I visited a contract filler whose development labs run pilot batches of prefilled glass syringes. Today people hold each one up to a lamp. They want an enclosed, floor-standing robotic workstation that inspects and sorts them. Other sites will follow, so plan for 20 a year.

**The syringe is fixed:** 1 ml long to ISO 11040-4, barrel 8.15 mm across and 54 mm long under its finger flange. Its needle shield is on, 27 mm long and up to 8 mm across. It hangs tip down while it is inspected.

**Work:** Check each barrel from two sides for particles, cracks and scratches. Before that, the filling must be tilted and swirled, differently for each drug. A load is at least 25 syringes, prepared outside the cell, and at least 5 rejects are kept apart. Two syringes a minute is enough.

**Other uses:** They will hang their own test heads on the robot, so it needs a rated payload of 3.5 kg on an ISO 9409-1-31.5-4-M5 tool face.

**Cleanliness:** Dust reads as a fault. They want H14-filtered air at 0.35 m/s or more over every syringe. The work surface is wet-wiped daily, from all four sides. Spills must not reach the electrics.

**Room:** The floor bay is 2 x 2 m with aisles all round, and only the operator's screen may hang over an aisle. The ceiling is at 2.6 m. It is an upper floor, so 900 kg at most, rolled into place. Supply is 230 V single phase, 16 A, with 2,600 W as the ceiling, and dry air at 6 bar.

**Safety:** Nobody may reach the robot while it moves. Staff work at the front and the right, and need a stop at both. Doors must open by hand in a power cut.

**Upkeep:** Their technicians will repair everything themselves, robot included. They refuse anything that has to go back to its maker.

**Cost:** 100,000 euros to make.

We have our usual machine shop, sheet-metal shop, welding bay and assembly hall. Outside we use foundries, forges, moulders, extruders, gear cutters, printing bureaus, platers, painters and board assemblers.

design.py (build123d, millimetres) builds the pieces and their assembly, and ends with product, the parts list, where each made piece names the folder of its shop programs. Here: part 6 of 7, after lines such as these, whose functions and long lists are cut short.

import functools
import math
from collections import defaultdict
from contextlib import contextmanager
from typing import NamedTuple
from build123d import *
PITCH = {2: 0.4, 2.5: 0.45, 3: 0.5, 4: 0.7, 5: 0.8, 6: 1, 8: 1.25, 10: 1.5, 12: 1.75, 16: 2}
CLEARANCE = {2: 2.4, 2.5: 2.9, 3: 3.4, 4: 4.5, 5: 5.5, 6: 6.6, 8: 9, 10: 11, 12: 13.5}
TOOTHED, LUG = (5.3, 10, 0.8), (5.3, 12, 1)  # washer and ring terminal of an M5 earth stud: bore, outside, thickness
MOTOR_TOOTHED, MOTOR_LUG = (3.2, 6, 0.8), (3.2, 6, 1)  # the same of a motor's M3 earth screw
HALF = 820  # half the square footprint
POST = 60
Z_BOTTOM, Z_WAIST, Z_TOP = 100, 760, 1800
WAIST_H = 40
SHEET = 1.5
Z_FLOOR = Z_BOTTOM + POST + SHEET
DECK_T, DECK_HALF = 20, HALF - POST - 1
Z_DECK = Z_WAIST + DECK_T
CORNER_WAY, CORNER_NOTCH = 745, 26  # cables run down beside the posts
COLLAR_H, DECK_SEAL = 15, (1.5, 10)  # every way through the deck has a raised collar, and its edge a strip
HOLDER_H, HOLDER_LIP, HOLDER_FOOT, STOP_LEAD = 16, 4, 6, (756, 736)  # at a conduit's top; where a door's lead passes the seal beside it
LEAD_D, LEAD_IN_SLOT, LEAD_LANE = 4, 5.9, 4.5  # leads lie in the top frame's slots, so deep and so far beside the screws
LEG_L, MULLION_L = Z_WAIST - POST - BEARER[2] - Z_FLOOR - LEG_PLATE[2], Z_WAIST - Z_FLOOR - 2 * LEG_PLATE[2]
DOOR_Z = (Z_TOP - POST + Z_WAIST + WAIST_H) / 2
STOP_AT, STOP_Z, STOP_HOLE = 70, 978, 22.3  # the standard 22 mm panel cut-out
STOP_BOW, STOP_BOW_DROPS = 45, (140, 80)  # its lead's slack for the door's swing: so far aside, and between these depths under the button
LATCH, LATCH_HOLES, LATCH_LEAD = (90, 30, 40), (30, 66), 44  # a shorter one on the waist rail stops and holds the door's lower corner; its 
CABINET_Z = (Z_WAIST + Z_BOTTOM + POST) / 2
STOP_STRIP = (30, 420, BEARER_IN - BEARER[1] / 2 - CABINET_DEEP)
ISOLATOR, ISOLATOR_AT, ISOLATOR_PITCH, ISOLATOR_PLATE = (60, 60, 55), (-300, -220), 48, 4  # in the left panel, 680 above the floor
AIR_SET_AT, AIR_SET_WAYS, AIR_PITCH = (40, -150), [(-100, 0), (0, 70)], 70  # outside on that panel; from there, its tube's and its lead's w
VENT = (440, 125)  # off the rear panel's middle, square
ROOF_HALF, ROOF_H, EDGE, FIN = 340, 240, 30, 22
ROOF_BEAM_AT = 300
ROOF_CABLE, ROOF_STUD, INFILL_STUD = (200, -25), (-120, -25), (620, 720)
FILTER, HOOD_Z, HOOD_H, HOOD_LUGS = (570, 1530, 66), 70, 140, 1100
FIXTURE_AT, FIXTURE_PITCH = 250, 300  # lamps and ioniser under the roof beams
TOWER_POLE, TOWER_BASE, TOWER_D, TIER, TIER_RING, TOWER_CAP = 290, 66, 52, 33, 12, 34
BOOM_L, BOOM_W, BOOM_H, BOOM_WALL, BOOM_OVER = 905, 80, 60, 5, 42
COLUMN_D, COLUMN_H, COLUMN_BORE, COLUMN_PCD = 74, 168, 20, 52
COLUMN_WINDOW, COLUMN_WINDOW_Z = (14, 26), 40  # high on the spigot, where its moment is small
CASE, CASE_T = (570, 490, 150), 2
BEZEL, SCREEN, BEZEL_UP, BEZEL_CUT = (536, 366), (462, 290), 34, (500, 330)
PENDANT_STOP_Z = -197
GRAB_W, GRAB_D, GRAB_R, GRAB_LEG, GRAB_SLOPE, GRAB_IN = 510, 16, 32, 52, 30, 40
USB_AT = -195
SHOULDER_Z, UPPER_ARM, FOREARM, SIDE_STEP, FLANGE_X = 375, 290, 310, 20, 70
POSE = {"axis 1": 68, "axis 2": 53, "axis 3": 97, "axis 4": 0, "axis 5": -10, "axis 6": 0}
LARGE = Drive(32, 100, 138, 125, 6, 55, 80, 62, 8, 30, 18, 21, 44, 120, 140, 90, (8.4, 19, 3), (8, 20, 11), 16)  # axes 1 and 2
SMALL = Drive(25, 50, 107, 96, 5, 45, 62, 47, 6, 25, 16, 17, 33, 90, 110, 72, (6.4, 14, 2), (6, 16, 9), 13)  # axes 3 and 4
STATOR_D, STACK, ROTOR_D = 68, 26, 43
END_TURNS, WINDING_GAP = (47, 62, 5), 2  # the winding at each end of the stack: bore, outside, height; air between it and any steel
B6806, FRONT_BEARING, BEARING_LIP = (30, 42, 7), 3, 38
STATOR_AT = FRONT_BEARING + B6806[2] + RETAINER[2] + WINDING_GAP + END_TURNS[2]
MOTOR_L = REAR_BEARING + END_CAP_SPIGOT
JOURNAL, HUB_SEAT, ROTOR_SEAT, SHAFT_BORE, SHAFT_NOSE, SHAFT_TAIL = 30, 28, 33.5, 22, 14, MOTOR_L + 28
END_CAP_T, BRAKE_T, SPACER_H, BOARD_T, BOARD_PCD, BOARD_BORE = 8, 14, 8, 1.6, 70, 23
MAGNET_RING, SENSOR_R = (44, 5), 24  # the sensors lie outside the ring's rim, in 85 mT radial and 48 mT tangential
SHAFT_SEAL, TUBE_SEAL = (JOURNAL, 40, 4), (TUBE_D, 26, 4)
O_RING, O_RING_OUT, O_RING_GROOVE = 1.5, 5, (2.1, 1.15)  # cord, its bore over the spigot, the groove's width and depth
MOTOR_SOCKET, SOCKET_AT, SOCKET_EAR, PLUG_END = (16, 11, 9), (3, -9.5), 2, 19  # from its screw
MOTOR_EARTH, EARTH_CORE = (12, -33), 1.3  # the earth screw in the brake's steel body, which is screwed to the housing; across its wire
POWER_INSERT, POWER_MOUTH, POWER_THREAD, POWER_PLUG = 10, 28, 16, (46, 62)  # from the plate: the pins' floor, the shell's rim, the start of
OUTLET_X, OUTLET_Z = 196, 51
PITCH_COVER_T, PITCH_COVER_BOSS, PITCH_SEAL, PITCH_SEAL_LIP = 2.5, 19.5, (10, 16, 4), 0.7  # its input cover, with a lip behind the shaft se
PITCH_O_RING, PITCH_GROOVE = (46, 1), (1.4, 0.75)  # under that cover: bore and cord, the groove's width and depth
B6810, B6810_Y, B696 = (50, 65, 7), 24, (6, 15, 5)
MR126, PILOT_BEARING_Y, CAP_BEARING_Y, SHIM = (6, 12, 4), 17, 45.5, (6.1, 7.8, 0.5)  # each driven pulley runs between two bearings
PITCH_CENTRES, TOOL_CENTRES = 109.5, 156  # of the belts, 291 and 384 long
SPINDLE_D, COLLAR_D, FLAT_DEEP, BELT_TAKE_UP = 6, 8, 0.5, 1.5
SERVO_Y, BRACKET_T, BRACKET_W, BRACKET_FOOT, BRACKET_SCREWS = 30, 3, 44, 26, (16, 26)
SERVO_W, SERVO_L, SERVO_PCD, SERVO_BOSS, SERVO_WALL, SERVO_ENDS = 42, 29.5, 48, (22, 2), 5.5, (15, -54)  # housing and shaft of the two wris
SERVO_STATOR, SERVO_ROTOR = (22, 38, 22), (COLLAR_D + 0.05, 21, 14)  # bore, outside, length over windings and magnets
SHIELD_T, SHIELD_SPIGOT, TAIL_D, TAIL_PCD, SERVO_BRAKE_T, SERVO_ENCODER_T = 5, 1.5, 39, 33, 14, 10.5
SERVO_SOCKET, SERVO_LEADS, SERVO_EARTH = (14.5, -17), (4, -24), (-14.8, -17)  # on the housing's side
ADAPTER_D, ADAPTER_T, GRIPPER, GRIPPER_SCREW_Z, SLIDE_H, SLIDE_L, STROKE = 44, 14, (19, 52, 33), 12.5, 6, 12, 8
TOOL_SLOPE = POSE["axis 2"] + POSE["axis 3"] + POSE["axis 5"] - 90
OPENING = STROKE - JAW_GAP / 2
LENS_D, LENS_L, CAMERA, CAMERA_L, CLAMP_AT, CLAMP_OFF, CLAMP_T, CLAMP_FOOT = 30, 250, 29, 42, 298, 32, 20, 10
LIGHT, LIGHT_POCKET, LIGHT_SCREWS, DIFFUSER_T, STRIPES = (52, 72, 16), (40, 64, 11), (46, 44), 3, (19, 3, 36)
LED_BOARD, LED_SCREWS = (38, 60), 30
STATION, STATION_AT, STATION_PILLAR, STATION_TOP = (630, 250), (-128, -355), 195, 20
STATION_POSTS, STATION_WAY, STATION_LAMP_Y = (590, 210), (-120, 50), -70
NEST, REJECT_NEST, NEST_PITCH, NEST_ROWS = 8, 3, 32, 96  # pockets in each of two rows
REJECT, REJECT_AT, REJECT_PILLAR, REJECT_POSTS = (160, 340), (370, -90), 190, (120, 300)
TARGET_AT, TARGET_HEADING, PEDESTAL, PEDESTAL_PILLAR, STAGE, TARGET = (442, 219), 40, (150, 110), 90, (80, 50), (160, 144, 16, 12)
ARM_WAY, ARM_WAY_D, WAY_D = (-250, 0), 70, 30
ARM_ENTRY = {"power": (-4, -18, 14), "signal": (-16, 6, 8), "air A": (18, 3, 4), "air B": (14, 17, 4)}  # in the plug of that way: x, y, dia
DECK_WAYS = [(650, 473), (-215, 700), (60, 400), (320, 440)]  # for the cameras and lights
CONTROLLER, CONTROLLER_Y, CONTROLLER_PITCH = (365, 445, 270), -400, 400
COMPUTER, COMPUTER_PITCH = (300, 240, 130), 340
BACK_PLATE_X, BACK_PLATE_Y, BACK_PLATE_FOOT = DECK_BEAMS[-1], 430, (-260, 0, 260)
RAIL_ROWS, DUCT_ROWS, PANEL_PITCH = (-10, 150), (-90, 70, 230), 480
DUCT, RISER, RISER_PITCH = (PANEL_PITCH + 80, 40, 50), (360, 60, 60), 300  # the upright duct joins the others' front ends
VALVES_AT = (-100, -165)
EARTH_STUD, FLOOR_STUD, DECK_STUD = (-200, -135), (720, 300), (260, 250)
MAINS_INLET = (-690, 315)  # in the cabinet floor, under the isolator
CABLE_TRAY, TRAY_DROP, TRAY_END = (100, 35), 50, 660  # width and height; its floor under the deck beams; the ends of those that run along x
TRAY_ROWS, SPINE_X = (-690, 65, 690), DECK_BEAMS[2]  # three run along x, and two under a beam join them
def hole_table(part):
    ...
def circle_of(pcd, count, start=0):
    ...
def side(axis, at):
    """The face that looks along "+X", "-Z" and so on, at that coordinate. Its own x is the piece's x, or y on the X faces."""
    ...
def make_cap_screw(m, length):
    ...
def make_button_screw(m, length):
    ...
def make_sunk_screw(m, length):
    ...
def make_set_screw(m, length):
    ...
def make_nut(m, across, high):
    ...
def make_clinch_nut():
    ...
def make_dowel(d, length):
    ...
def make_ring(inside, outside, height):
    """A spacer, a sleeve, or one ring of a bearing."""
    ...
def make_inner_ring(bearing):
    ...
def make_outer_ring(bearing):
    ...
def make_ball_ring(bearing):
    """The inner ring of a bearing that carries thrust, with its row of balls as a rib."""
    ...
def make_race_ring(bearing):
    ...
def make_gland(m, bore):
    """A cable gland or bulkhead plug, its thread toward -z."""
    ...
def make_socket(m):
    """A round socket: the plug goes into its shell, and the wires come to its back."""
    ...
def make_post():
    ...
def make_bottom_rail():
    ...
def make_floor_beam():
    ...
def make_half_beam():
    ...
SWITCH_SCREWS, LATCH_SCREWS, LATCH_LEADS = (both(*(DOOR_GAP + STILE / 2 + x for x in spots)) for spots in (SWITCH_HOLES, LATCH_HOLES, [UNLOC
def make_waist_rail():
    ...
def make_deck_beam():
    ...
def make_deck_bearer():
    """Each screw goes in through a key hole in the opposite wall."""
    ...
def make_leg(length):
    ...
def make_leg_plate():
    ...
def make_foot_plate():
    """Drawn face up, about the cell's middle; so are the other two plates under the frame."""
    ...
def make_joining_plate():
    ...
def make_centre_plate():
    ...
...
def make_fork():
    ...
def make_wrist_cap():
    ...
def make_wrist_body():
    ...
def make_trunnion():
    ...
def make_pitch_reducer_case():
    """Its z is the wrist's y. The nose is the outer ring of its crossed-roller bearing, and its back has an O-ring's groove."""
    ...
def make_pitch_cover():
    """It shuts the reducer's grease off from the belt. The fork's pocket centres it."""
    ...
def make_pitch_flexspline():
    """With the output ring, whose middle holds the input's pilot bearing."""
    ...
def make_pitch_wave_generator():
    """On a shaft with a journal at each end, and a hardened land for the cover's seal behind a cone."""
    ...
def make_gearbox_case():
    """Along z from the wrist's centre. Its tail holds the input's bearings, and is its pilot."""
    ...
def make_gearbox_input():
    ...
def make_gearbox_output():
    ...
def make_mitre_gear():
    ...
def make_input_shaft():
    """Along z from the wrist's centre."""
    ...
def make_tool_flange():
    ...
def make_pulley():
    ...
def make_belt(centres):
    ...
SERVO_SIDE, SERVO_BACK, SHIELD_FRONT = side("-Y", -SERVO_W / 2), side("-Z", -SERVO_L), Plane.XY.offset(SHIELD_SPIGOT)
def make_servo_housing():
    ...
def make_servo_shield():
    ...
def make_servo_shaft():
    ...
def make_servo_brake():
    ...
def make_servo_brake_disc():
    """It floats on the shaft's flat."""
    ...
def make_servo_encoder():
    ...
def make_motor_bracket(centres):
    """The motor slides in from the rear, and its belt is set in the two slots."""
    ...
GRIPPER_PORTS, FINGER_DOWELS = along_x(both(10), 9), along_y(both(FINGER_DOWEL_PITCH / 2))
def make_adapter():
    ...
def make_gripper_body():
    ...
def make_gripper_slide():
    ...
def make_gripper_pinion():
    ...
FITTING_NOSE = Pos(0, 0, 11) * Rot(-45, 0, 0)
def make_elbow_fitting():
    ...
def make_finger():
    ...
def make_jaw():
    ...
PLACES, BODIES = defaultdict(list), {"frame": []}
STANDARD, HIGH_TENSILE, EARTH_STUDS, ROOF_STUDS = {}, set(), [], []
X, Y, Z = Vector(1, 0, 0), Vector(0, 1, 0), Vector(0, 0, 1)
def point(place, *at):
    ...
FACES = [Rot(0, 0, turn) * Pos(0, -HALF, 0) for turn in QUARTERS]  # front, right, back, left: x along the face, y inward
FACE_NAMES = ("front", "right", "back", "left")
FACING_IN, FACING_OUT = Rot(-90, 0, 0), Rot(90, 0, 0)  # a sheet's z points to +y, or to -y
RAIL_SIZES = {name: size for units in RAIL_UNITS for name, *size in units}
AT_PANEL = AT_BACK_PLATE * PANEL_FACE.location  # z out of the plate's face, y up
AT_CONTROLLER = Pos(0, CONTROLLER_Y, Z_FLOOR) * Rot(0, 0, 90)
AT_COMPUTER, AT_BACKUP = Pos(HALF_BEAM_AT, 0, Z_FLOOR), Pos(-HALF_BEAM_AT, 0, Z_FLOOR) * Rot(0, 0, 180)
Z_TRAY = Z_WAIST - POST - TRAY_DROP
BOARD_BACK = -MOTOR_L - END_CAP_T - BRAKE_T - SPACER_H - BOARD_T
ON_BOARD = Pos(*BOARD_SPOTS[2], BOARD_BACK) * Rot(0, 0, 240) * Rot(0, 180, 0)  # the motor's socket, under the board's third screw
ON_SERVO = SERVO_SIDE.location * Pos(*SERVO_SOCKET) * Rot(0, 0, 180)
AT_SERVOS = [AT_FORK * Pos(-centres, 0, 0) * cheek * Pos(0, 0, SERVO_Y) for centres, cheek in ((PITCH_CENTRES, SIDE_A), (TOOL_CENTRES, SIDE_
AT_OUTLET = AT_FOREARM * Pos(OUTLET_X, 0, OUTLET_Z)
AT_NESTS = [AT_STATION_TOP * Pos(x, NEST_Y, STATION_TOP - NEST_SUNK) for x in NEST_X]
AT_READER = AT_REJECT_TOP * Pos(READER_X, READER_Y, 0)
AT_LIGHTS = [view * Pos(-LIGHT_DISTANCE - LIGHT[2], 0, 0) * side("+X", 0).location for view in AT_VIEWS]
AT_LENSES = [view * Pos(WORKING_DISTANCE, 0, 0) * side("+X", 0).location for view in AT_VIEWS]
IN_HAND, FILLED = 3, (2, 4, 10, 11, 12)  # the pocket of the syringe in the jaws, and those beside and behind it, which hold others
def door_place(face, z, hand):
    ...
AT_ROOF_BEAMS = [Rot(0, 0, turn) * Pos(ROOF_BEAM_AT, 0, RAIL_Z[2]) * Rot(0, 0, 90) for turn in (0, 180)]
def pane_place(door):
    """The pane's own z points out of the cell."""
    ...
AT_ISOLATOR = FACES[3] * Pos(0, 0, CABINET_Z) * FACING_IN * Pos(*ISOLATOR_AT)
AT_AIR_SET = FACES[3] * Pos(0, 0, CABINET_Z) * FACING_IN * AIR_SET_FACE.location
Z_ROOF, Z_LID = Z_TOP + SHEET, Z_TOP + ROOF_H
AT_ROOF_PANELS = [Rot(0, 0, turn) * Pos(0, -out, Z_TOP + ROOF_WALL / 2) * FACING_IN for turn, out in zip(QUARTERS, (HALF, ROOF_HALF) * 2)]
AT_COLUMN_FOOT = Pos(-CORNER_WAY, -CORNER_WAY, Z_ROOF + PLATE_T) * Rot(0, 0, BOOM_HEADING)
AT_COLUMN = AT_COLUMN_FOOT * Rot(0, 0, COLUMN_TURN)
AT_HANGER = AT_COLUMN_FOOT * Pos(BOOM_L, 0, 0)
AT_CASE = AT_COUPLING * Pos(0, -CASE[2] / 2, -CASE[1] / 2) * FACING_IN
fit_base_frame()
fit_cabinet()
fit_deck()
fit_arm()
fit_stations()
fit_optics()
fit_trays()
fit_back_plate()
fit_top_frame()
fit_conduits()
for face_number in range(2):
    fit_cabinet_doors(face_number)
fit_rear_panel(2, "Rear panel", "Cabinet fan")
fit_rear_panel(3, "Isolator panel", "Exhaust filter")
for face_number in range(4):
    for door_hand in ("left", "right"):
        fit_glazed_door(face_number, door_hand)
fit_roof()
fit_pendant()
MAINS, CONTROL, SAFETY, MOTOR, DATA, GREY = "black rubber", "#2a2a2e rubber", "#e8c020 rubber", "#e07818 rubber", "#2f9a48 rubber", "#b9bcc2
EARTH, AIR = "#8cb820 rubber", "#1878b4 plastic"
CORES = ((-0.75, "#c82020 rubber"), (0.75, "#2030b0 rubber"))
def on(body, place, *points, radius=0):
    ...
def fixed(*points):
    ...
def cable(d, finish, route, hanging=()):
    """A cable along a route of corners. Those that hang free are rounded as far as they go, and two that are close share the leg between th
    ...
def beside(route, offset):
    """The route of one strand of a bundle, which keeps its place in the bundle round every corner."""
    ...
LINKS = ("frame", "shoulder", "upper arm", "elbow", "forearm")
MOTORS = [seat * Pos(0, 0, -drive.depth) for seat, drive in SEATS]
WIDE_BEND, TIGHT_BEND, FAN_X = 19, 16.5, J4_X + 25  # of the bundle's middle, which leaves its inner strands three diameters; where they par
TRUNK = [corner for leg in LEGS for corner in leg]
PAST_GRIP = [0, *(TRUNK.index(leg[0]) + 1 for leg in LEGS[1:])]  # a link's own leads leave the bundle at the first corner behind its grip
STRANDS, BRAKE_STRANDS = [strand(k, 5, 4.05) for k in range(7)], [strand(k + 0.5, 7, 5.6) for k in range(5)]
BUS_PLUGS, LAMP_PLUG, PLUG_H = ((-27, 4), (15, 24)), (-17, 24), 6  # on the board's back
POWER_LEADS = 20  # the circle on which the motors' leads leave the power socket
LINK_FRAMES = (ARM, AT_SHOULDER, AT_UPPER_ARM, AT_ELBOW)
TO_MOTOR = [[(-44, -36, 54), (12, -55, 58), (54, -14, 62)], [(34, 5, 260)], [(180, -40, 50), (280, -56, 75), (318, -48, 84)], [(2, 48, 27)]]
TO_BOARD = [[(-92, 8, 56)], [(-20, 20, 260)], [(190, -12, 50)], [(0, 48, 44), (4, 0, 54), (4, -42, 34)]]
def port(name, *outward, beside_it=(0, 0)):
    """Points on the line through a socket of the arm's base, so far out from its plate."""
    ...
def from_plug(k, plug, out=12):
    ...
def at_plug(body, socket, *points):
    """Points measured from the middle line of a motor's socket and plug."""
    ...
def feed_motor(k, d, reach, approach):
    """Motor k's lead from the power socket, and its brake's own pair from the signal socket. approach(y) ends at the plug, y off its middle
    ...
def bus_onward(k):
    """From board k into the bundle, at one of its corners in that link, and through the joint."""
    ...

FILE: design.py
def wire_joints():
    tail, out = SOCKET_AT[0] - MOTOR_SOCKET[0] / 2, PLUG_END + 26
    for k, (body, motor, link_frame) in enumerate(zip(LINKS, MOTORS, LINK_FRAMES)):
        feed_motor(k, 4, PAST_GRIP[k], lambda y: on(body, link_frame * Pos(0, 0, y), *TO_MOTOR[k]) + at_plug(body, motor * ON_BOARD, *[(out, y, -28)] * (k < 3), (out, y, 0), (PLUG_END, y, 0)))
        for d, finish, y, end in ((3.5, MOTOR, -1, -STATOR_AT - STACK - END_TURNS[2]), (1.8, CONTROL, 1.8, -MOTOR_L - END_CAP_T - BRAKE_T)):
            through = [(MOTOR_LEADS[0], MOTOR_LEADS[1] - y, z) for z in (BOARD_BACK - 10, end)]
            cable(d, finish, at_plug(body, motor * ON_BOARD, (tail, y, 0), (tail - 8, y, 0)) + on(body, motor, *through))
        round_the_rim = on(body, motor, (-49, 15, BOARD_BACK + 18), (-49, 15, BOARD_BACK - PLUG_H - 12))
        cable(4, DATA, (bus_onward(k - 1) if k else port("signal", -3, -22)) + on(body, link_frame, *TO_BOARD[k]) + round_the_rim + from_plug(k, BUS_PLUGS[0])[::-1])
    for name, deep, x in (("release", RELEASE_DEEP, 6), ("battery", BATTERY_DEEP, -6)):
        cable(2.5, GREY, port(name, 5 - deep, -BATTERY_DEEP - 6) + port("signal", -BATTERY_DEEP - 6, -3, beside_it=(0, x)))
    for x, finish in CORES:
        cable(1.2, finish, from_plug(2, (LAMP_PLUG[0] + x, LAMP_PLUG[1]), 7) + on("upper arm", AT_UPPER_ARM * LAMP_FACE.location, (x - 4, 62, -20), (x, 0, -20), (x, 0, -7)))


# Service loops over and under the wrist's motors: with them the wrist is drawn right out of the forearm, and unplugged there.
SERVICE_LOOPS = [[(FAN_X, -22.5, 25.5), (188, -22.5, 25.5), (188, 0, 25.5), (140, 0, 25.5), (140, 23.5, 25.5)],
                 [(FAN_X, 10, -25.5), (178, 10, -25.5), (178, -6, -41), (136, -6, -41), (136, -23.5, -25.5)]]
BUS_LOOP = [(FAN_X, 3, -40), (178, 3, -40), (178, 27, -34), (146, 27, -34)]
# The air tubes slide freely in the outlet. An S-bow under the forearm's roof pays out 130 more of each, toward the ends of axes 5 and 6
AIR_BOW, Z_AIR = [(140, -26), (184, -24.5), (184, 0), (142, 0), (142, 24.5), (OUTLET_X, 24.5)], 32.5


def wire_wrist():
    for k, motor, loop, hand in zip((4, 5), AT_SERVOS, SERVICE_LOOPS, (1, -1)):
        feed_motor(k, 3.5, len(TRUNK), lambda y: on("forearm", AT_FOREARM * Pos(0, 0, hand * 0.8 * (y + 1)), *loop) + at_plug("forearm", motor * ON_SERVO, (PLUG_END, y, 0)))
        for d, finish, x, z in ((2.5, MOTOR, *SERVO_LEADS), (1.8, CONTROL, 8, -SERVO_L - SHIELD_T - SERVO_BRAKE_T / 2)):
            over = -SERVO_W / 2 - MOTOR_SOCKET[2] / 2
            cable(d, finish, on("forearm", motor, (x + 1, over, SERVO_SOCKET[1] + 4), (x, over, z), (x, -math.sqrt(TAIL_D ** 2 / 4 - x ** 2), z)))
    # The bus ends at the two wrist encoders, and is terminated in the last one's plug.
    rear, front, aside = FOREARM - TOOL_CENTRES, FOREARM - PITCH_CENTRES, SERVO_L + SHIELD_T + SERVO_BRAKE_T + SERVO_ENCODER_T / 2 - SERVO_Y
    cable(4, DATA, bus_onward(3) + on("forearm", AT_FOREARM, *BUS_LOOP, (rear - 8, aside, -17.8)))
    cable(4, DATA, on("forearm", AT_FOREARM, (rear + 12, aside, -15.4), (rear + 22, aside, -24), (front, aside, -24), (front, 5 - aside, -24), (front, -1 - aside, -TAIL_D / 2)))
    for k, (name, spot) in enumerate(zip(("air A", "air B"), GRIPPER_PORTS[::-1])):
        y, fitting = 4.2 * k - 2.1, AT_GRIPPER * side("+X", GRIPPER[2] / 2).location * Pos(*spot)
        bow = on("forearm", AT_FOREARM, *((*at, Z_AIR + 4.2 * k) for at in ((FAN_X, -4 - 1.5 * y), *AIR_BOW, (OUTLET_X, y))), radius=12)
        inside = bow + on("forearm", AT_OUTLET * OUTLET_NOSE, (0, y, 0), (0, y, 42))
        loop = on("forearm", AT_OUTLET * OUTLET_NOSE, (0, 3 * y, 165 - 8 * k)) + on("tool", fitting * FITTING_NOSE, (0, 0, 105 - 8 * k))
        cable(4, AIR, port(name, 0, -22) + STRANDS[5 + k] + inside + loop + on("tool", fitting * FITTING_NOSE, (0, 0, 17), (0, 0, 6)), loop)


# The cell's wiring runs from the modules into the ducts, up the riser, and on in the trays. It crosses their walls just under the deck beams.
Z_RUN = Z_WAIST - POST - 8
_lanes = defaultdict(int)


def lane(name):
    """The next free place in a duct, or at a module's terminals."""
    _lanes[name] += 1
    return _lanes[name] - 1


def to_duct(module, duct, number=0):
    """From a module's terminal step, out and over the wall of a duct."""
    x, y, _ = (AT_PANEL.inverse() * PLACES[module][number]).position
    width, depth = RAIL_SIZES[module]
    x += 6 - width / 2 + 8 * lane((module, number, duct)) % (width - 10)
    y += math.copysign(36, DUCT_ROWS[duct] - y)
    return [(x, y, 0.65 * depth), (x, y, max(0.65 * depth, 50) + 26)]


def in_duct(lead, duct, place):
    x, _, z = lead[-1]
    y = DUCT_ROWS[duct] - 13 + 6.5 * (place % 5)
    return [*lead, (x, y, z), (x, y, 7 + 6 * (place // 5))]


def link(d, finish, duct, *modules):
    """A wire between two modules that stand at the same duct; each is a name, or a name and its number."""
    place = lane(duct)
    start, end = (in_duct(to_duct(name, duct, *number), duct, place) for name, *number in (m if isinstance(m, tuple) else (m,) for m in modules))
    cable(d, finish, on("frame", AT_PANEL, *start, *end[::-1]))


def nearest_tray(x, y):
    rows = [(min(max(x, start), end), row) for row, (start, end, *_) in zip(TRAY_ROWS, ROW_TRAYS.values())]
    return min([*rows, (SPINE_X, min(max(y, TRAY_ROWS[0]), TRAY_ROWS[-1]))], key=lambda spot: math.dist(spot, (x, y)))


def climb(line):
    """A line of points in the trays, whose start is lifted over their walls."""
    first, *rest = line
    high = Vector(first.X, first.Y, Z_RUN)
    ahead = Vector(rest[0].X, rest[0].Y, Z_RUN) - high if rest else Vector()
    if ahead.length < 130:
        return [high, *(rest and climb(rest))]
    return [high, high + ahead.normalized() * 45, first + ahead.normalized() * 95, *rest]


def by_tray(start, end, mains=False):
    """Between two spots under the deck. Mains and earth lie on one side of the trays' hangers, signals on the other."""
    a, b, place = nearest_tray(*start), nearest_tray(*end), lane(("tray", mains))
    aside, up = (14 + 9 * (place % 4), 5 + 8 * (place // 4)) if mains else (-11 - 5 * (place % 7), 3.5 + 5.5 * (place // 7))
    spots = dict.fromkeys([a, b] if a[1] == b[1] else [a, (SPINE_X, a[1]), (SPINE_X, b[1]), b])
    line = [Vector(x + aside * (x == SPINE_X), y + aside * (y in TRAY_ROWS), Z_TRAY + up) for x, y in spots]
    first, *line, last = Vector(*start, Z_RUN), *climb(climb(line)[::-1])[::-1], Vector(*end, Z_RUN)
    return fixed(first, *(at for at in line if min((at - first).length, (at - last).length) > 28), last)


def from_panel(run, x, y, mains=False):
    """On from a run across the back plate to the point under the deck at x and y. What lies before the plate is reached from its top duct."""
    place, (_, row, _) = lane("riser"), run[-1]
    across, out = RISER_AT[0] - 23 + 5.6 * (place % 8), 7 + 6.5 * (place // 8)
    if x < BACK_PLATE_X or y < BACK_PLATE_Y:
        route = on("frame", AT_PANEL, *run, (across, row, out))
        return route + by_tray(tuple(route[-1].at)[:2], (x, y), mains)
    along, top = y - AT_PANEL.position.Y, max(row, DUCT_ROWS[2] - 10)
    route = on("frame", AT_PANEL, *run, *[(across, row, out), (across, top, out)] * (row < top), (along, top, out))
    return route + fixed((x, y, route[-1].at.Z))


def field(module, duct, x, y, number=0):
    """From a module to the point under the deck at x and y."""
    return from_panel(in_duct(to_duct(module, duct, number), duct, lane(duct)), x, y, module in ("Main switch", "Mains terminals", "Branch breakers", "Contactor"))


def socket(unit, size, k):
    """Down beside the trays into one of the three sockets on a floor unit."""
    x, y, z = point(unit, size[0] / 2 - 30, 60 * k - 60, size[2] + 12)
    x, clear = x + 5 * (lane((x, y)) % 3) - 5, min(y, TRAY_ROWS[1] - CABLE_TRAY[0] / 2 - 15)
    return fixed((x, clear, Z_TRAY - 50), (x, y, z + 90), (x, y, z))


def under_deck(route):
    """Where a route's first corner lies in the plan."""
    return tuple(route[0].at)[:2]


def to_unit(d, finish, module, duct, unit, size, k, number=0):
    end = socket(unit, size, k)
    cable(d, finish, field(module, duct, *under_deck(end), number) + end)


def wire_cabinet():
    line, load, signal = (on("frame", AT_ISOLATOR * Pos(x, y, SHEET + ISOLATOR[2]), (0, 0, out), (0, 0, 0)) for x, y, out in ((-15, 15, 70), (15, -10, 120), (15, 15, 100)))
    cable(9, MAINS, fixed((*MAINS_INLET, Z_BOTTOM + 20), (*MAINS_INLET, Z_FLOOR + 60)) + line)
    cable(8, MAINS, field("Main switch", 0, *under_deck(load)) + load)
    cable(4, CONTROL, signal[::-1] + fixed((signal[0].at.X, TRAY_ROWS[1], Z_TRAY - 60)) + socket(AT_BACKUP, COMPUTER, 0)[1:])
    (union, _), (_, gland) = AIR_SET_WAYS
    cable(8, AIR, on("frame", AT_AIR_SET, (80, -150, 42), (80, 0, 42), (25, 0, 42)))  # from the works' supply
    air = on("frame", AT_AIR_SET, (union, 0, -90), (union, 0, 42), (-25, 0, 42), radius=24)
    cable(8, AIR, from_panel([(VALVES_AT[0] - 28, VALVES_AT[1], 11)], *point(AT_AIR_SET, union, 0, -150)[:2], True) + air)
    pressure_switch = on("frame", AT_AIR_SET, (0, gland, -60), (0, gland, 50), (0, 22, 50))
    cable(LEAD_D, CONTROL, field("Input output station", 1, *point(AT_AIR_SET, 0, gland, -140)[:2]) + pressure_switch)
    for pair in (("Contactor", ("Contactor", 1)), ("Mains terminals", "Contactor"), ("Main switch", "Mains terminals"), ("Mains terminals", "Branch breakers"), ("Branch breakers", "Power supply")):
        link(6, MAINS, 1, *pair)
    for module in ("Power supply", "Light controller", "Ethernet switch", "Safety relay", ("Safety relay", 1), "Standstill relay", "Input output station", "Signal terminals"):
        link(4, CONTROL, 1, "Channel breaker", module)
    for pair in (("Safety relay", "Contactor"), (("Safety relay", 1), ("Contactor", 1)), ("Safety relay", "Signal terminals"), (("Safety relay", 1), "Signal terminals"),
                 (("Contactor", 1), "Standstill relay"), ("Standstill relay", "Signal terminals")):
        link(4, SAFETY, 2, *pair)
    link(4, CONTROL, 2, "Input output station", "Signal terminals")
    link(5, DATA, 1, "Ethernet switch", "Input output station")
    lead, (x, y) = to_duct("Input output station", 1), VALVES_AT
    cable(4, CONTROL, on("frame", AT_PANEL, lead[0], (*lead[0][:2], 140), (x + 6.5, y + 52, 140), (x + 6.5, y + 52, 40), (x + 6.5, y + 38, 40)))
    to_unit(8, MAINS, "Contactor", 2, AT_CONTROLLER, CONTROLLER, 0, 1)
    to_unit(4, SAFETY, "Safety relay", 2, AT_CONTROLLER, CONTROLLER, 0)
    to_unit(5, DATA, "Ethernet switch", 0, AT_CONTROLLER, CONTROLLER, 1)
    to_unit(5, DATA, "Ethernet switch", 0, AT_COMPUTER, COMPUTER, 1)
    to_unit(7, MAINS, "Branch breakers", 0, AT_BACKUP, COMPUTER, 0)
    for k, unit, size in ((2, AT_COMPUTER, COMPUTER), (1, AT_CONTROLLER, CONTROLLER)):
        start, end = socket(AT_BACKUP, COMPUTER, k), socket(unit, size, 0)
        cable(7, MAINS, start[::-1] + by_tray(under_deck(start), under_deck(end), True) + end)
    fan = on("frame", FACES[2] * Pos(0, 0, CABINET_Z) * FACING_IN * Pos(VENT[0], 0), (-52, -150, HALF - TRAY_ROWS[2] - CABLE_TRAY[0] / 2 - 5), (-52, -52, 115), (-52, -52, 60))
    cable(4, CONTROL, field("Signal terminals", 2, *under_deck(fan)) + fan)
    for name, (x, y, d) in ARM_ENTRY.items():
        x, y, air = ARM_WAY[0] + x, ARM_WAY[1] + y, name.startswith("air")
        end = port(name, 5 + {"power": POWER_PLUG[1], "signal": 8}.get(name, 3))
        up = fixed((x, y, Z_WAIST - 20), (x, y, Z_DECK + COLLAR_H), (x, end[0].at.Y, end[0].at.Z)) + end
        if air:
            outlet, row = VALVES_AT[0] - (19.5 if name == "air A" else 6.5), VALVES_AT[1] - (20 if name == "air A" else 26)
            cable(d, AIR, from_panel([(outlet, row, 54), (outlet, row, 80), (outlet - 90, row, 40)], x, y) + up)
        else:
            start = socket(AT_CONTROLLER, CONTROLLER, 1 + (name == "power"))[:0:-1]
            cable(d, MOTOR if name == "power" else DATA, start + fixed((x, y, Z_TRAY - 50)) + up)


def wire_earth():
    """From the earth terminals to each stud; a door's wire hangs in a loop, which pays out as it opens."""
    floor, *others = EARTH_STUDS
    plate = next(stud for stud in others if (stud[1].position - (AT_PANEL * Pos(*EARTH_STUD)).position).length < 1)
    lug, near = (LUG[1] / 2, 0, 2.4), (36, 0, 2.4)
    for body, stud in (floor, plate):
        cable(4, EARTH, on(body, AT_PANEL, *to_duct("Mains terminals", 0)) + on(body, stud, (36, 0, 76), near, lug))
    for body, stud in (stud for stud in others if stud is not plate):
        if body == "frame":
            end = on(body, stud, (36, 0, 63), near, lug)
        else:
            end = on(body, stud, (70, 0, 45), near, lug)
            end = fixed(*((*point(stud, x, 0, 45)[:2], CABINET_Z - 110) for x in (140, 70))) + end
        cable(4, EARTH, field("Mains terminals", 0, *under_deck(end)) + end)
    (_, roof_end), *infills = ROOF_STUDS
    for (_, stud), i in zip(infills, (1, -1)):
        cable(4, EARTH, riser("Mains terminals", i, i, *IN_CONDUIT["earth"], Z_TOP - 60) + on("frame", stud, (36, 0, 60), near, lug))
    cable(4, EARTH, on("frame", roof_end, (60, 0, HALF - FILTER[1] / 2 - SHEET), (60, 0, 2.4), lug))  # from the earth terminal of the fan's hood


def wire_motor_earths():
    """Each motor lead's fourth core comes from a crimped splice on the power socket's earth pin, and goes on from the motor's plug to its lug."""
    rim, high, tail = MOTOR_LUG[1] / 2, MOTOR_TOOTHED[2] + MOTOR_LUG[2] / 2, SOCKET_AT[0] - MOTOR_SOCKET[0] / 2
    for lead in circle_of(POWER_LEADS, 6):
        cable(EARTH_CORE, EARTH, port("power", -3, -10) + port("power", -10, -3, beside_it=lead))
    lug = (MOTOR_EARTH[0] - rim, MOTOR_EARTH[1], -MOTOR_L - END_CAP_T - BRAKE_T - high)
    through_board = [(MOTOR_LEADS[0] + 2, MOTOR_LEADS[1] - 2, z) for z in (BOARD_BACK - MOTOR_SOCKET[2] / 2, lug[2])]
    for body, motor in zip(LINKS, MOTORS):
        cable(EARTH_CORE, EARTH, at_plug(body, motor * ON_BOARD, (tail, 4, 0), (tail - 8, 4, 0)) + on(body, motor, *through_board, lug))
    (x, y), start, over = SERVO_EARTH, SERVO_LEADS[0] + 1, MOTOR_SOCKET[2] - 2
    for motor in AT_SERVOS:
        cable(EARTH_CORE, EARTH, on("forearm", motor * SERVO_SIDE.location, (start, SERVO_SOCKET[1] + 4, over), (start, y - 2, over), (x + rim, y, high)))

def wire_deck():
    for lens, light, camera_way, light_way in zip(AT_LENSES, AT_LIGHTS, DECK_WAYS, DECK_WAYS[2:]):
        plug = on("frame", lens, (0, 0, LENS_L + CAMERA_L + 20), (0, 0, LENS_L + CAMERA_L + 74))
        droop = fixed((*camera_way, Z_DECK + 70))
        cable(6, MAINS, field("Ethernet switch", 0, *camera_way) + fixed((*camera_way, Z_DECK)) + droop + plug[::-1], droop + plug[1:])
        lead = on("frame", light, (-LED_BOARD[0] / 2 + 3, *LIGHT_WAY), (-LIGHT[0] / 2 - 14, *LIGHT_WAY), (-LIGHT[0] / 2 - 14, -70, LIGHT_WAY[1] - 20))
        droop = fixed((*light_way, Z_DECK + 40))
        cable(4, MAINS, field("Light controller", 0, *light_way) + fixed((*light_way, Z_DECK)) + droop + lead[::-1], droop + lead[2:])
    cable(6, DATA, field("Ethernet switch", 0, *REJECT_AT) + fixed((*REJECT_AT, Z_DECK + 60)) + on("frame", AT_READER, (0, 0, -60), (0, 0, 0)))
    lamp = on("frame", AT_STATION, (*STATION_WAY, SHEET + COLLAR_H + 22), (STATION_WAY[0], STATION_LAMP_Y + 13, SHEET + 12))
    cable(4, CONTROL, field("Signal terminals", 2, *under_deck(lamp)) + lamp)


IN_CONDUIT = {"earth": (1, 6), "lock": (-5.7, -2.2), "lamp 1": (5.5, -3), "lamp 2": (1, 6)}  # off its middle, toward the post


def riser(module, i, j, dx, dy, top):
    """Up through the deck in the corner toward i and j."""
    x, y = i * (CORNER_WAY + dx), j * (CORNER_WAY + dy)
    return field(module, 2 if module == "Signal terminals" else 0, x, y) + fixed((x, y, Z_DECK), (x, y, top))


Z_SLOT = Z_TOP - POST + LEAD_IN_SLOT


def into_slot(face, end, name, mouth, y):
    """Up the conduit at one end (-1 or 1) of a face, and into the slot under its top rail; y is the lead's lane there."""
    i, j = (math.copysign(1, v) for v in point(face, end * CORNER_WAY, 0, 0)[:2])
    turn_in = [(end * (CORNER_WAY - x), POST / 2 + aside, Z_SLOT - down) for x, aside, down in ((22, mouth, 14), (55, mouth, 0), (100, y, 0))]
    return riser("Signal terminals", i, j, *IN_CONDUIT[name], Z_SLOT - 18) + on("frame", face, *turn_in[:2]) + on("frame", face, turn_in[2], radius=60)


def out_of_slot(place, x, y, ahead):
    """From a lane of the slot over a unit down into its top, at x; place has its z = 0 on that top, and y = 0 under the slot's middle."""
    return on("frame", place, (x - 30 * ahead, y, LEAD_IN_SLOT), (x - 16 * ahead, 0, LEAD_IN_SLOT), (x, 0, 0))


def wire_frame():
    cable(5, GREY, riser("Signal terminals", 1, -1, 0, 0, Z_ROOF + TOWER_POLE + 10))
    for k, (j, spot) in enumerate(((-1, STOP_LEAD[::-1]), (1, STOP_LEAD))):
        name = f"{FACE_NAMES[k]} right door"
        box = pane_place(door_place(FACES[k], DOOR_Z, "right")) * Pos(*STOP_SPOT, -40)
        low, high = STOP_BOW_DROPS
        slack = on(name, box, (-STOP_BOW, -low, 0), (-STOP_BOW, -high, 0), (0, -high, 0), (0, -31, 0))
        up = riser("Signal terminals", 1, j, *(v - CORNER_WAY for v in spot), STOP_Z - low)
        cable(LEAD_D, GREY, up + slack, up[-1:] + slack[:-1])
    for face in FACES:
        slot, middle = face * Pos(0, POST / 2, Z_TOP - POST), sum(SWITCH_SCREWS[1::2]) / 2
        cable(LEAD_D, GREY, into_slot(face, -1, "lock", 0, LEAD_LANE) + out_of_slot(slot, -middle - 5, LEAD_LANE, 1))
        cable(LEAD_D, GREY, out_of_slot(slot, 5 - middle, LEAD_LANE, -1)[::-1] + out_of_slot(slot, middle - 5, LEAD_LANE, 1))
        for x in LATCH_LEADS:
            lead = on("frame", face * Pos(x, LATCH_LEAD, Z_WAIST), (0, 45, -30), (0, 0, -30), (0, 0, WAIST_H))
            cable(LEAD_D, GREY, field("Signal terminals", 2, *point(face, x, LATCH_LEAD + 70, 0)[:2]) + lead)
    for face, beam in zip(FACES[::2], AT_ROOF_BEAMS):
        for name, s, y in (("lamp 1", -1, -1.6), ("lamp 2", 1, -5.8)):
            turn = on("frame", face, (ROOF_BEAM_AT - s * LEAD_LANE, POST / 2 + y, Z_SLOT), radius=3 * LEAD_D)
            cable(LEAD_D, GREY, into_slot(face, 1, name, -2 * s, y) + turn + out_of_slot(beam * Pos(0, 0, -POST / 2), s * FIXTURE_AT - 90, s * LEAD_LANE, 1))
    panel = AT_ROOF_PANELS[2] * Pos(*ROOF_CABLE)
    behind = point(panel, 0, 0, -45)
    cable(6, GREY, riser("Branch breakers", -1, 1, 0, 0, Z_ROOF + 45) + fixed((-ROOF_HALF - 60, behind[1], Z_ROOF + 45), (*behind[:2], Z_ROOF + 45), behind, point(panel, 0, 0, HALF - FILTER[1] / 2 + 2)))
    cable(5, AIR, on("frame", AT_ROOF_PANELS[0], (0, 0, 40), (0, 0, HALF - FILTER[1] / 2 + 2)))  # from the gauge to the hood over the filter


def wire_pendant():
    window, inside = COLUMN_H + COLUMN_WINDOW_Z + 3, [(0, -BEZEL_UP - 80, 50), (40, -BEZEL_UP - 80, 50)]
    trunk = (fixed((-CORNER_WAY, -CORNER_WAY, Z_RUN)) + on("frame", AT_COLUMN, (0, 0, window), (-34, 0, window)) + on("boom", AT_COLUMN_FOOT, (90, 0, window), (BOOM_L - 90, 0, window))
             + on("pendant", AT_HANGER, (0, 0, window), (0, 0, -60)))
    offsets = [(AT_COLUMN * Pos(x, y, 0)).position - AT_COLUMN.position for x, y in circle_of(5.8, 3)]
    power, data, stop = (beside(trunk, offset) for offset in offsets)
    cable(4, GREY, field("Signal terminals", 2, *under_deck(power)) + power + on("pendant", AT_CASE, (0, inside[0][1], 80), inside[0]))
    computer = socket(AT_COMPUTER, COMPUTER, 2)[::-1]
    cable(5, GREY, computer + by_tray(under_deck(computer[::-1]), under_deck(data)) + data + on("pendant", AT_CASE, (40, inside[1][1], 80), inside[1]))
    cable(4, GREY, field("Signal terminals", 2, *under_deck(stop)) + stop + on("pendant", AT_CASE, (0, 130, 90), (0, 140, 58), (0, -PENDANT_STOP_Z - 45, CASE_T + 40), (0, -PENDANT_STOP_Z - 31, CASE_T + 40)))
    cable(4, GREY, on("pendant", AT_CASE, (USB_AT, 60, 50), (USB_AT, 60, 80), (USB_AT, 170, 80), (USB_AT, 205, GRAB_IN), (USB_AT, CASE[1] / 2 - 8, GRAB_IN)))


wire_joints()
wire_wrist()
wire_cabinet()
wire_earth()
wire_deck()
wire_frame()
wire_pendant()
wire_motor_earths()


def carry_to(x, y, z, heading=POSE["axis 1"]):
    """The six axes that bring the syringe upright to a point, with the fingers along a heading."""
    wrist = Vector(x, y, z) - (AT_SYRINGE.position - AT_WRIST.position).rotate(Axis.Z, heading - POSE["axis 1"])
    across, up = math.sqrt(wrist.X ** 2 + wrist.Y ** 2 - SIDE_STEP ** 2), wrist.Z - ARM.position.Z - SHOULDER_Z
    turn = math.atan2(wrist.Y, wrist.X) - math.atan2(SIDE_STEP, across)
    elbow = math.acos((across ** 2 + up ** 2 - UPPER_ARM ** 2 - FOREARM ** 2) / (2 * UPPER_ARM * FOREARM))
    shoulder = math.atan2(across, up) - math.atan2(FOREARM * math.sin(elbow), UPPER_ARM + FOREARM * math.cos(elbow))
    ahead, aside, above = (axis.rotate(Axis.Y, TOOL_SLOPE).rotate(Axis.Z, heading - math.degrees(turn)).rotate(Axis.Y, 90 - math.degrees(shoulder + elbow)) for axis in (X, Y, Z))
    angles = (turn, shoulder, elbow, math.atan(-ahead.Y / ahead.Z), -math.copysign(math.acos(ahead.X), ahead.Z), math.atan(aside.X / above.X))
    return {name: round(math.degrees(angle) - POSE[name], 2) for name, angle in zip(POSE, angles)}


LIFT, TO_NEST = 190, -90
inspected, pocket = AT_SYRINGE.position, (AT_NESTS[1] * Pos(*nest_pockets(NEST)[IN_HAND], NESTED_Z + 0.5)).position
OVER_OPTICS, OVER_NEST = carry_to(*inspected + Z * LIFT), carry_to(*pocket + Z * (LIFT - 25), TO_NEST)
INTO_NEST = [carry_to(*pocket + Z * high, TO_NEST) for high in range(70, -1, -10)]
SHOW = [{"light": True, "seconds": 0.4},
        {"move": carry_to(*inspected + Z * 90), "seconds": 0.3},
        {"move": OVER_OPTICS, "seconds": 0.3},
        {"move": {"axis 4": 50, "axis 6": -110}, "seconds": 0.5},  # swirls the filling, so that particles float up
        {"move": {"axis 4": -50, "axis 6": 110}, "seconds": 0.6},
        {"move": OVER_NEST, "seconds": 1.1},
        *({"move": move, "seconds": 0.09, "steady": True} for move in INTO_NEST),
        {"move": {"left jaw": OPENING}, "seconds": 0.3},
        {"move": {"left jaw": 0}, "seconds": 0.3},
        *({"move": move, "seconds": 0.07, "steady": True} for move in INTO_NEST[-2::-1]),
        {"move": OVER_NEST, "seconds": 0.2},
        {"move": OVER_OPTICS, "seconds": 1},
        {"move": carry_to(*inspected + Z * 90), "seconds": 0.3},
        {"move": carry_to(*inspected), "seconds": 0.4}]

SHAPES = {}


def copies(name, part):
    SHAPES[name] = part
    return [place * part for place in PLACES[name]]


def bought(name, sold_as, finish, grams, male=None, female=None, **more):
    """A bought unit, with the tapped holes of its table and any thread (d, from z, to z, pitch) on its own axis."""
    threads = [{"male": False, "d": hole.size, "pitch": hole.pitch, "from": list(hole.at), "to": list(hole.at + hole.along * hole.thread)} for hole in hole_table(SHAPES[name]) if hole.thread]
    for outside, thread in ((True, male), (False, female)):
        if thread:
            d, start, end, *pitch = thread
            threads.append({"male": outside, "d": d, "pitch": pitch[0] if pitch else PITCH[d], "from": [0, 0, start], "to": [0, 0, end]})
    return {"bought": sold_as, "finish": finish, "grams": grams, **({"threads": threads} if threads else {}), **more}


if __name__ == "__main__":
    assembly = Compound(children=[
        *copies("Post", make_post()),  # Post
        *copies("Bottom rail", make_bottom_rail()),  # Bottom rail
        *copies("Button screw M8x20", make_button_screw(8, 20)),  # Button screw M8x20
        *copies("Foot plate", make_foot_plate()),  # Foot plate
        *copies("Joining plate", make_joining_plate()),  # Joining plate
        *copies("Sunk screw M8x30", make_sunk_screw(8, 30)),  # Sunk screw M8x30
        *copies("Sunk screw M6x25", make_sunk_screw(6, 25)),  # Sunk screw M6x25
        *copies("Floor beam", make_floor_beam()),  # Floor beam
        *copies("Half beam", make_half_beam()),  # Half beam
        *copies("Centre plate", make_centre_plate()),  # Centre plate
        *copies("Castor fork", make_castor_fork()),  # Castor fork
        *copies("Castor wheel", make_castor_wheel()),  # Castor wheel
        *copies("Button screw M6x12", make_button_screw(6, 12)),  # Button screw M6x12
        *copies("Levelling foot", make_levelling_foot()),  # Levelling foot
        *copies("Thin nut M16", make_nut(16, 24, 8)),  # Thin nut M16
        *copies("Cabinet floor", make_cabinet_floor()),  # Cabinet floor
        *copies("Button screw M6x20", make_button_screw(6, 20)),  # Button screw M6x20
        *copies("Mains gland", make_gland(16, 10)),  # Mains gland
        *copies("Lock nut", make_nut(16, 20, 4)),  # Lock nut
        *copies("Air inlet", make_gland(16, 8.2)),  # Air inlet
        *copies("Lead gland", make_gland(16, LEAD_D)),  # Lead gland
        *copies("Button screw M5x10", make_button_screw(5, 10)),  # Button screw M5x10
        *copies("Toothed washer", make_ring(*TOOTHED)),  # Toothed washer
        *copies("Earth lug", make_ring(*LUG)),  # Earth lug
        *copies("Nut M5", make_nut(5, 8, 4.7)),  # Nut M5
        *copies("Arm controller", make_floor_unit(CONTROLLER, CONTROLLER_PITCH)),  # Arm controller
        *copies("Vision computer", make_floor_unit(COMPUTER, COMPUTER_PITCH)),  # Vision computer
        *copies("Backup supply", make_floor_unit(COMPUTER, COMPUTER_PITCH)),  # Backup supply
        *copies("Back plate", make_back_plate()),  # Back plate
        *copies("Clinch nut M4", make_clinch_nut()),  # Clinch nut M4
        *copies("Cable duct", make_duct(DUCT, PANEL_PITCH)),  # Cable duct
        *copies("Riser duct", make_duct(RISER, RISER_PITCH, *RISER_OPENINGS)),  # Riser duct
        *copies("Nut M6", make_nut(6, 10, 5.2)),  # Nut M6
        *copies("Front tray", make_cable_tray(*ROW_TRAYS["Front tray"])),  # Front tray
        *copies("Middle tray", make_cable_tray(*ROW_TRAYS["Middle tray"])),  # Middle tray
        *copies("Back tray", make_cable_tray(*ROW_TRAYS["Back tray"])),  # Back tray
        *copies("Front spine tray", make_cable_tray(*SPINE_TRAYS["Front spine tray"])),  # Front spine tray
        *copies("Back spine tray", make_cable_tray(*SPINE_TRAYS["Back spine tray"])),  # Back spine tray
        *copies("Hanger sleeve", make_ring(CLEARANCE[6], 12, TRAY_DROP)),  # Hanger sleeve
        *copies("Cap screw M6x70", make_cap_screw(6, 70)),  # Cap screw M6x70
        *copies("Button screw M4x8", make_button_screw(4, 8)),  # Button screw M4x8
        *copies("DIN rail", make_din_rail()),  # DIN rail
        *copies("Main switch", make_rail_unit(*RAIL_SIZES["Main switch"])),  # Main switch
        *copies("Mains terminals", make_rail_unit(*RAIL_SIZES["Mains terminals"])),  # Mains terminals
        *copies("Branch breakers", make_rail_unit(*RAIL_SIZES["Branch breakers"])),  # Branch breakers
        *copies("Power supply", make_rail_unit(*RAIL_SIZES["Power supply"])),  # Power supply
        *copies("Channel breaker", make_rail_unit(*RAIL_SIZES["Channel breaker"])),  # Channel breaker
        *copies("Light controller", make_rail_unit(*RAIL_SIZES["Light controller"])),  # Light controller
        *copies("Ethernet switch", make_rail_unit(*RAIL_SIZES["Ethernet switch"])),  # Ethernet switch
        *copies("Safety relay", make_rail_unit(*RAIL_SIZES["Safety relay"])),  # Safety relay
        *copies("Standstill relay", make_rail_unit(*RAIL_SIZES["Standstill relay"])),  # Standstill relay
        *copies("Contactor", make_rail_unit(*RAIL_SIZES["Contactor"])),  # Contactor
        *copies("Input output station", make_rail_unit(*RAIL_SIZES["Input output station"])),  # Input output station
        *copies("Signal terminals", make_rail_unit(*RAIL_SIZES["Signal terminals"])),  # Signal terminals
        *copies("Air set", make_air_set()),  # Air set
        *copies("Button screw M4x10", make_button_screw(4, 10)),  # Button screw M4x10
        *copies("Valve block", make_valve_block()),  # Valve block
        *copies("Waist rail", make_waist_rail()),  # Waist rail
        *copies("Deck beam", make_deck_beam()),  # Deck beam
        *copies("Cap screw M6x65", make_cap_screw(6, 65)),  # Cap screw M6x65
        *copies("Deck bearer", make_deck_bearer()),  # Deck bearer
        *copies("Deck leg", make_leg(LEG_L)),  # Deck leg
        *copies("Mullion", make_leg(MULLION_L)),  # Mullion
        *copies("Leg plate", make_leg_plate()),  # Leg plate
        *copies("Deck", make_deck()),  # Deck
        *copies("Stop strip", make_strip(*STOP_STRIP)),  # Stop strip
        *copies("Cap screw M8x20", make_cap_screw(8, 20)),  # Cap screw M8x20
        *copies("Button screw M6x25", make_button_screw(6, 25)),  # Button screw M6x25
        *copies("Deck seal", make_strip(2 * (DECK_HALF - CORNER_NOTCH) - 0.4, *DECK_SEAL[::-1])),  # Deck seal
        *copies("Corner seal", make_corner_seal()),  # Corner seal
        *copies("Deck grommet 4", make_deck_grommet(WAY_D, (0, 0, 4))),  # Deck grommet 4
        *copies("Deck grommet 6", make_deck_grommet(WAY_D, (0, 0, 6))),  # Deck grommet 6
        *copies("Arm grommet", make_deck_grommet(ARM_WAY_D, *ARM_ENTRY.values())),  # Arm grommet
        *copies("Deck plug", make_deck_plug()),  # Deck plug
        *copies("Sunk screw M6x35", make_sunk_screw(6, 35)),  # Sunk screw M6x35
        *copies("Arm plate", make_arm_plate()),  # Arm plate
        *copies("Sunk screw M10x40", make_sunk_screw(10, 40)),  # Sunk screw M10x40
        *copies("Dowel 8x20", make_dowel(8, 20)),  # Dowel 8x20
        *copies("Base", make_base()),  # Base
        *copies("Harness clip", make_harness_clip()),  # Harness clip
        *copies("Cap screw M12x40", make_cap_screw(12, 40)),  # Cap screw M12x40
        *copies("Motor housing 32", make_motor_housing(LARGE)),  # Motor housing 32
        *copies("Bearing 6806 inner", make_ball_ring(B6806)),  # Bearing 6806 inner
        *copies("Bearing 6806 outer", make_race_ring(B6806)),  # Bearing 6806 outer
        *copies("Bearing retainer", make_bearing_retainer()),  # Bearing retainer
        *copies("Stator 26", make_stator(ROTOR_D + 1, STATOR_D, STACK, END_TURNS)),  # Stator 26
        *copies("Rotor shaft", make_rotor_shaft()),  # Rotor shaft
        *copies("Snap ring", make_snap_ring()),  # Snap ring
        *copies("Rotor 26", make_ring(ROTOR_SEAT + 0.05, ROTOR_D, STACK)),  # Rotor 26
        *copies("End cap", make_end_cap()),  # End cap
        *copies("Wave washer", make_wave_washer()),  # Wave washer
        *copies("Shaft seal", make_shaft_seal(*SHAFT_SEAL)),  # Shaft seal
        *copies("Tube seal", make_shaft_seal(*TUBE_SEAL)),  # Tube seal
        *copies("Key", make_key()),  # Key
        *copies("Brake", make_brake()),  # Brake
        *copies("Brake disc", make_brake_disc()),  # Brake disc
        *copies("Circlip", make_circlip()),  # Circlip
        *copies("Cap screw M3x25", make_cap_screw(3, 25)),  # Cap screw M3x25
        *copies("Encoder ring", make_ring(HUB_SEAT + 0.02, *MAGNET_RING)),  # Encoder ring
        *copies("Spacer", make_ring(3.2, 6, SPACER_H)),  # Spacer
        *copies("Toothed washer M3", make_ring(*MOTOR_TOOTHED)),  # Toothed washer M3
        *copies("Earth lug M3", make_ring(*MOTOR_LUG)),  # Earth lug M3
        *copies("Motor socket", make_motor_socket()),  # Motor socket
        *copies("Motor plug", make_motor_plug()),  # Motor plug
        *copies("Button screw M3x16", make_button_screw(3, 16)),  # Button screw M3x16
        *copies("Encoder board", make_encoder_board()),  # Encoder board
        *copies("Edge bush", make_edge_bush()),  # Edge bush
        *copies("Button screw M3x14", make_button_screw(3, 14)),  # Button screw M3x14
        *copies("Roller ring 32", make_roller_ring(LARGE)),  # Roller ring 32
        *copies("Circular spline 32", make_circular_spline(LARGE)),  # Circular spline 32
        *copies("Output ring 32", make_output_ring(LARGE)),  # Output ring 32
        *copies("Flexspline 32", make_flexspline(LARGE)),  # Flexspline 32
        *copies("Wave generator 32", make_wave_generator(LARGE)),  # Wave generator 32
        *copies("O-ring 32", make_o_ring(LARGE.spigot + O_RING_OUT, O_RING)),  # O-ring 32
        *copies("Cap screw M6x55", make_cap_screw(6, 55)),  # Cap screw M6x55
        *copies("Cable tube", make_cable_tube(LARGE)),  # Cable tube
        *copies("Short cable tube", make_cable_tube(SMALL)),  # Short cable tube
        *copies("Dowel 6x16", make_dowel(*SMALL.dowel[:2])),  # Dowel 6x16
        *copies("Lip seal 32", make_lip_seal(LARGE)),  # Lip seal 32
        *copies("Shoulder", make_shoulder()),  # Shoulder
        *copies("Hard washer M8", make_ring(*LARGE.washer)),  # Hard washer M8
        *copies("Harness grip 16", make_harness_grip(LARGE)),  # Harness grip 16
        *copies("Cap screw M8x30", make_cap_screw(8, 30)),  # Cap screw M8x30
        *copies("Upper arm", make_upper_arm()),  # Upper arm
        *copies("Motor housing 25", make_motor_housing(SMALL)),  # Motor housing 25
        *copies("Roller ring 25", make_roller_ring(SMALL)),  # Roller ring 25
        *copies("Circular spline 25", make_circular_spline(SMALL)),  # Circular spline 25
        *copies("Output ring 25", make_output_ring(SMALL)),  # Output ring 25
        *copies("Flexspline 25", make_flexspline(SMALL)),  # Flexspline 25
        *copies("Wave generator 25", make_wave_generator(SMALL)),  # Wave generator 25
        *copies("O-ring 25", make_o_ring(SMALL.spigot + O_RING_OUT, O_RING)),  # O-ring 25
        *copies("Cap screw M5x45", make_cap_screw(5, 45)),  # Cap screw M5x45
        *copies("Lip seal 25", make_lip_seal(SMALL)),  # Lip seal 25
        *copies("Elbow", make_elbow()),  # Elbow
        *copies("Hard washer M6", make_ring(*SMALL.washer)),  # Hard washer M6
        *copies("Harness grip 13", make_harness_grip(SMALL)),  # Harness grip 13
        *copies("Cap screw M6x25", make_cap_screw(6, 25)),  # Cap screw M6x25
        *copies("Forearm", make_forearm()),  # Forearm
        *copies("Dowel 4x12", make_dowel(4, 12)),  # Dowel 4x12
        *copies("Air outlet", make_air_outlet()),  # Air outlet
        *copies("Fork", make_fork()),  # Fork
        *copies("Wrist body", make_wrist_body()),  # Wrist body
        *copies("Pitch reducer case", make_pitch_reducer_case()),  # Pitch reducer case
        *copies("Pitch flexspline", make_pitch_flexspline()),  # Pitch flexspline
        *copies("Pitch wave generator", make_pitch_wave_generator()),  # Pitch wave generator
        *copies("O-ring 17", make_o_ring(*PITCH_O_RING)),  # O-ring 17
        *copies("Pitch cover", make_pitch_cover()),  # Pitch cover
        *copies("Pitch seal", make_shaft_seal(*PITCH_SEAL)),  # Pitch seal
        *copies("Sunk screw M3x12", make_sunk_screw(3, 12)),  # Sunk screw M3x12
        *copies("Pulley", make_pulley()),  # Pulley
        *copies("Set screw M3x6", make_set_screw(3, 6)),  # Set screw M3x6
        *copies("Gearbox case", make_gearbox_case()),  # Gearbox case
        *copies("Gearbox input", make_gearbox_input()),  # Gearbox input
        *copies("Gearbox output", make_gearbox_output()),  # Gearbox output
        *copies("Sunk screw M3x10", make_sunk_screw(3, 10)),  # Sunk screw M3x10
        *copies("Mitre gear", make_mitre_gear()),  # Mitre gear
        *copies("Set screw M3x3", make_set_screw(3, 3)),  # Set screw M3x3
        *copies("Cap screw M3x45", make_cap_screw(3, 45)),  # Cap screw M3x45
        *copies("Bearing 6810 inner", make_inner_ring(B6810)),  # Bearing 6810 inner
        *copies("Bearing 6810 outer", make_outer_ring(B6810)),  # Bearing 6810 outer
        *copies("Trunnion", make_trunnion()),  # Trunnion
        *copies("Bearing 696 inner", make_inner_ring(B696)),  # Bearing 696 inner
        *copies("Bearing 696 outer", make_outer_ring(B696)),  # Bearing 696 outer
        *copies("Bearing MR126 inner", make_inner_ring(MR126)),  # Bearing MR126 inner
        *copies("Bearing MR126 outer", make_outer_ring(MR126)),  # Bearing MR126 outer
        *copies("Shim", make_ring(*SHIM)),  # Shim
        *copies("Input shaft", make_input_shaft()),  # Input shaft
        *copies("Motor bracket 40", make_motor_bracket(PITCH_CENTRES)),  # Motor bracket 40
        *copies("Cap screw M4x10", make_cap_screw(4, 10)),  # Cap screw M4x10
        *copies("Motor bracket 30", make_motor_bracket(TOOL_CENTRES)),  # Motor bracket 30
        *copies("Servo housing", make_servo_housing()),  # Servo housing
        *copies("Servo shield", make_servo_shield()),  # Servo shield
        *copies("Cap screw M3x10", make_cap_screw(3, 10)),  # Cap screw M3x10
        *copies("Servo shaft", make_servo_shaft()),  # Servo shaft
        *copies("Servo stator", make_stator(*SERVO_STATOR)),  # Servo stator
        *copies("Servo rotor", make_ring(*SERVO_ROTOR)),  # Servo rotor
        *copies("Servo brake", make_servo_brake()),  # Servo brake
        *copies("Servo brake disc", make_servo_brake_disc()),  # Servo brake disc
        *copies("Servo encoder", make_servo_encoder()),  # Servo encoder
        *copies("Servo encoder hub", make_ring(SPINDLE_D + 0.05, 14, 5)),  # Servo encoder hub
        *copies("Cap screw M2.5x25", make_cap_screw(2.5, 25)),  # Cap screw M2.5x25
        *copies("Button screw M3x8", make_button_screw(3, 8)),  # Button screw M3x8
        *copies("Belt 291", make_belt(PITCH_CENTRES)),  # Belt 291
        *copies("Belt 384", make_belt(TOOL_CENTRES)),  # Belt 384
        *copies("Wrist cap", make_wrist_cap()),  # Wrist cap
        *copies("Sunk screw M3x8", make_sunk_screw(3, 8)),  # Sunk screw M3x8
        *copies("Button screw M5x6", make_button_screw(5, 6)),  # Button screw M5x6
        *copies("Cap screw M4x6", make_cap_screw(4, 6)),  # Cap screw M4x6
        *copies("Tool flange", make_tool_flange()),  # Tool flange
        *copies("Dowel 3x8", make_dowel(3, 8)),  # Dowel 3x8
        *copies("Dowel 5x10", make_dowel(5, 10)),  # Dowel 5x10
        *copies("Sunk screw M4x14", make_sunk_screw(4, 14)),  # Sunk screw M4x14
        *copies("Cap screw M5x20", make_cap_screw(5, 20)),  # Cap screw M5x20
        *copies("Sunk screw M4x12", make_sunk_screw(4, 12)),  # Sunk screw M4x12
        *copies("Adapter", make_adapter()),  # Adapter
        *copies("Cap screw M5x16", make_cap_screw(5, 16)),  # Cap screw M5x16
        *copies("Gripper body", make_gripper_body()),  # Gripper body
        *copies("Gripper pinion", make_gripper_pinion()),  # Gripper pinion
        *copies("Gripper slide", make_gripper_slide()),  # Gripper slide
        *copies("Cap screw M3x20", make_cap_screw(3, 20)),  # Cap screw M3x20
        *copies("Elbow fitting", make_elbow_fitting()),  # Elbow fitting
        *copies("Dowel 2x6", make_dowel(2, 6)),  # Dowel 2x6
        *copies("Finger", make_finger()),  # Finger
        *copies("Cap screw M2x8", make_cap_screw(2, 8)),  # Cap screw M2x8
        *copies("Jaw", make_jaw()),  # Jaw
        *copies("Cap screw M2.5x12", make_cap_screw(2.5, 12)),  # Cap screw M2.5x12
        *copies("Shoulder cover", make_shoulder_cover()),  # Shoulder cover
        *copies("Cap screw M4x16", make_cap_screw(4, 16)),  # Cap screw M4x16
        *copies("Elbow cover", make_elbow_cover()),  # Elbow cover
        *copies("Arm cover", make_arm_cover()),  # Arm cover
        *copies("Cap screw M5x25", make_cap_screw(5, 25)),  # Cap screw M5x25
        *copies("Arm lamp", make_arm_lamp()),  # Arm lamp
        *copies("Connector plate", make_connector_plate()),  # Connector plate
        *copies("Button screw M4x12", make_button_screw(4, 12)),  # Button screw M4x12
        *copies("Power socket", make_power_socket()),  # Power socket
        *copies("Power plug", make_power_plug()),  # Power plug
        *copies("Signal socket", make_socket(16)),  # Signal socket
        *copies("Air union", make_gland(8, 4.2)),  # Air union
        *copies("Brake release", make_brake_release()),  # Brake release
        *copies("Encoder battery", make_battery_holder()),  # Encoder battery

        *copies("Station tray", make_station_tray()),  # Station tray
        *copies("Station window", make_station_window()),  # Station window
        *copies("Pillar 195", make_pillar(STATION_PILLAR)),  # Pillar 195
        *copies("Lamp bar", make_lamp_bar()),  # Lamp bar
        *copies("Button screw M4x16", make_button_screw(4, 16)),  # Button screw M4x16
        *copies("Station top", make_station_top()),  # Station top
        *copies("Sunk screw M6x30", make_sunk_screw(6, 30)),  # Sunk screw M6x30
        *copies("Nest", make_nest(NEST)),  # Nest
        *copies("Nest pin", make_nest_pin()),  # Nest pin
        *copies("Reject tray", make_reject_tray()),  # Reject tray
        *copies("Pillar 190", make_pillar(REJECT_PILLAR)),  # Pillar 190
        *copies("Reject hood", make_reject_hood()),  # Reject hood
        *copies("Code reader", make_reader()),  # Code reader
        *copies("Reader display", make_reader_display()),  # Reader display
        *copies("Reject nest", make_nest(REJECT_NEST)),  # Reject nest
        *copies("Pillar 90", make_pillar(PEDESTAL_PILLAR)),  # Pillar 90
        *copies("Pedestal", make_pedestal()),  # Pedestal
        *copies("Stage", make_stage()),  # Stage
        *copies("Target frame", make_target_frame()),  # Target frame
        *copies("Cap screw M4x20", make_cap_screw(4, 20)),  # Cap screw M4x20
        *copies("Dark panel", make_dark_panel()),  # Dark panel
        *copies("Stand", make_stand()),  # Stand
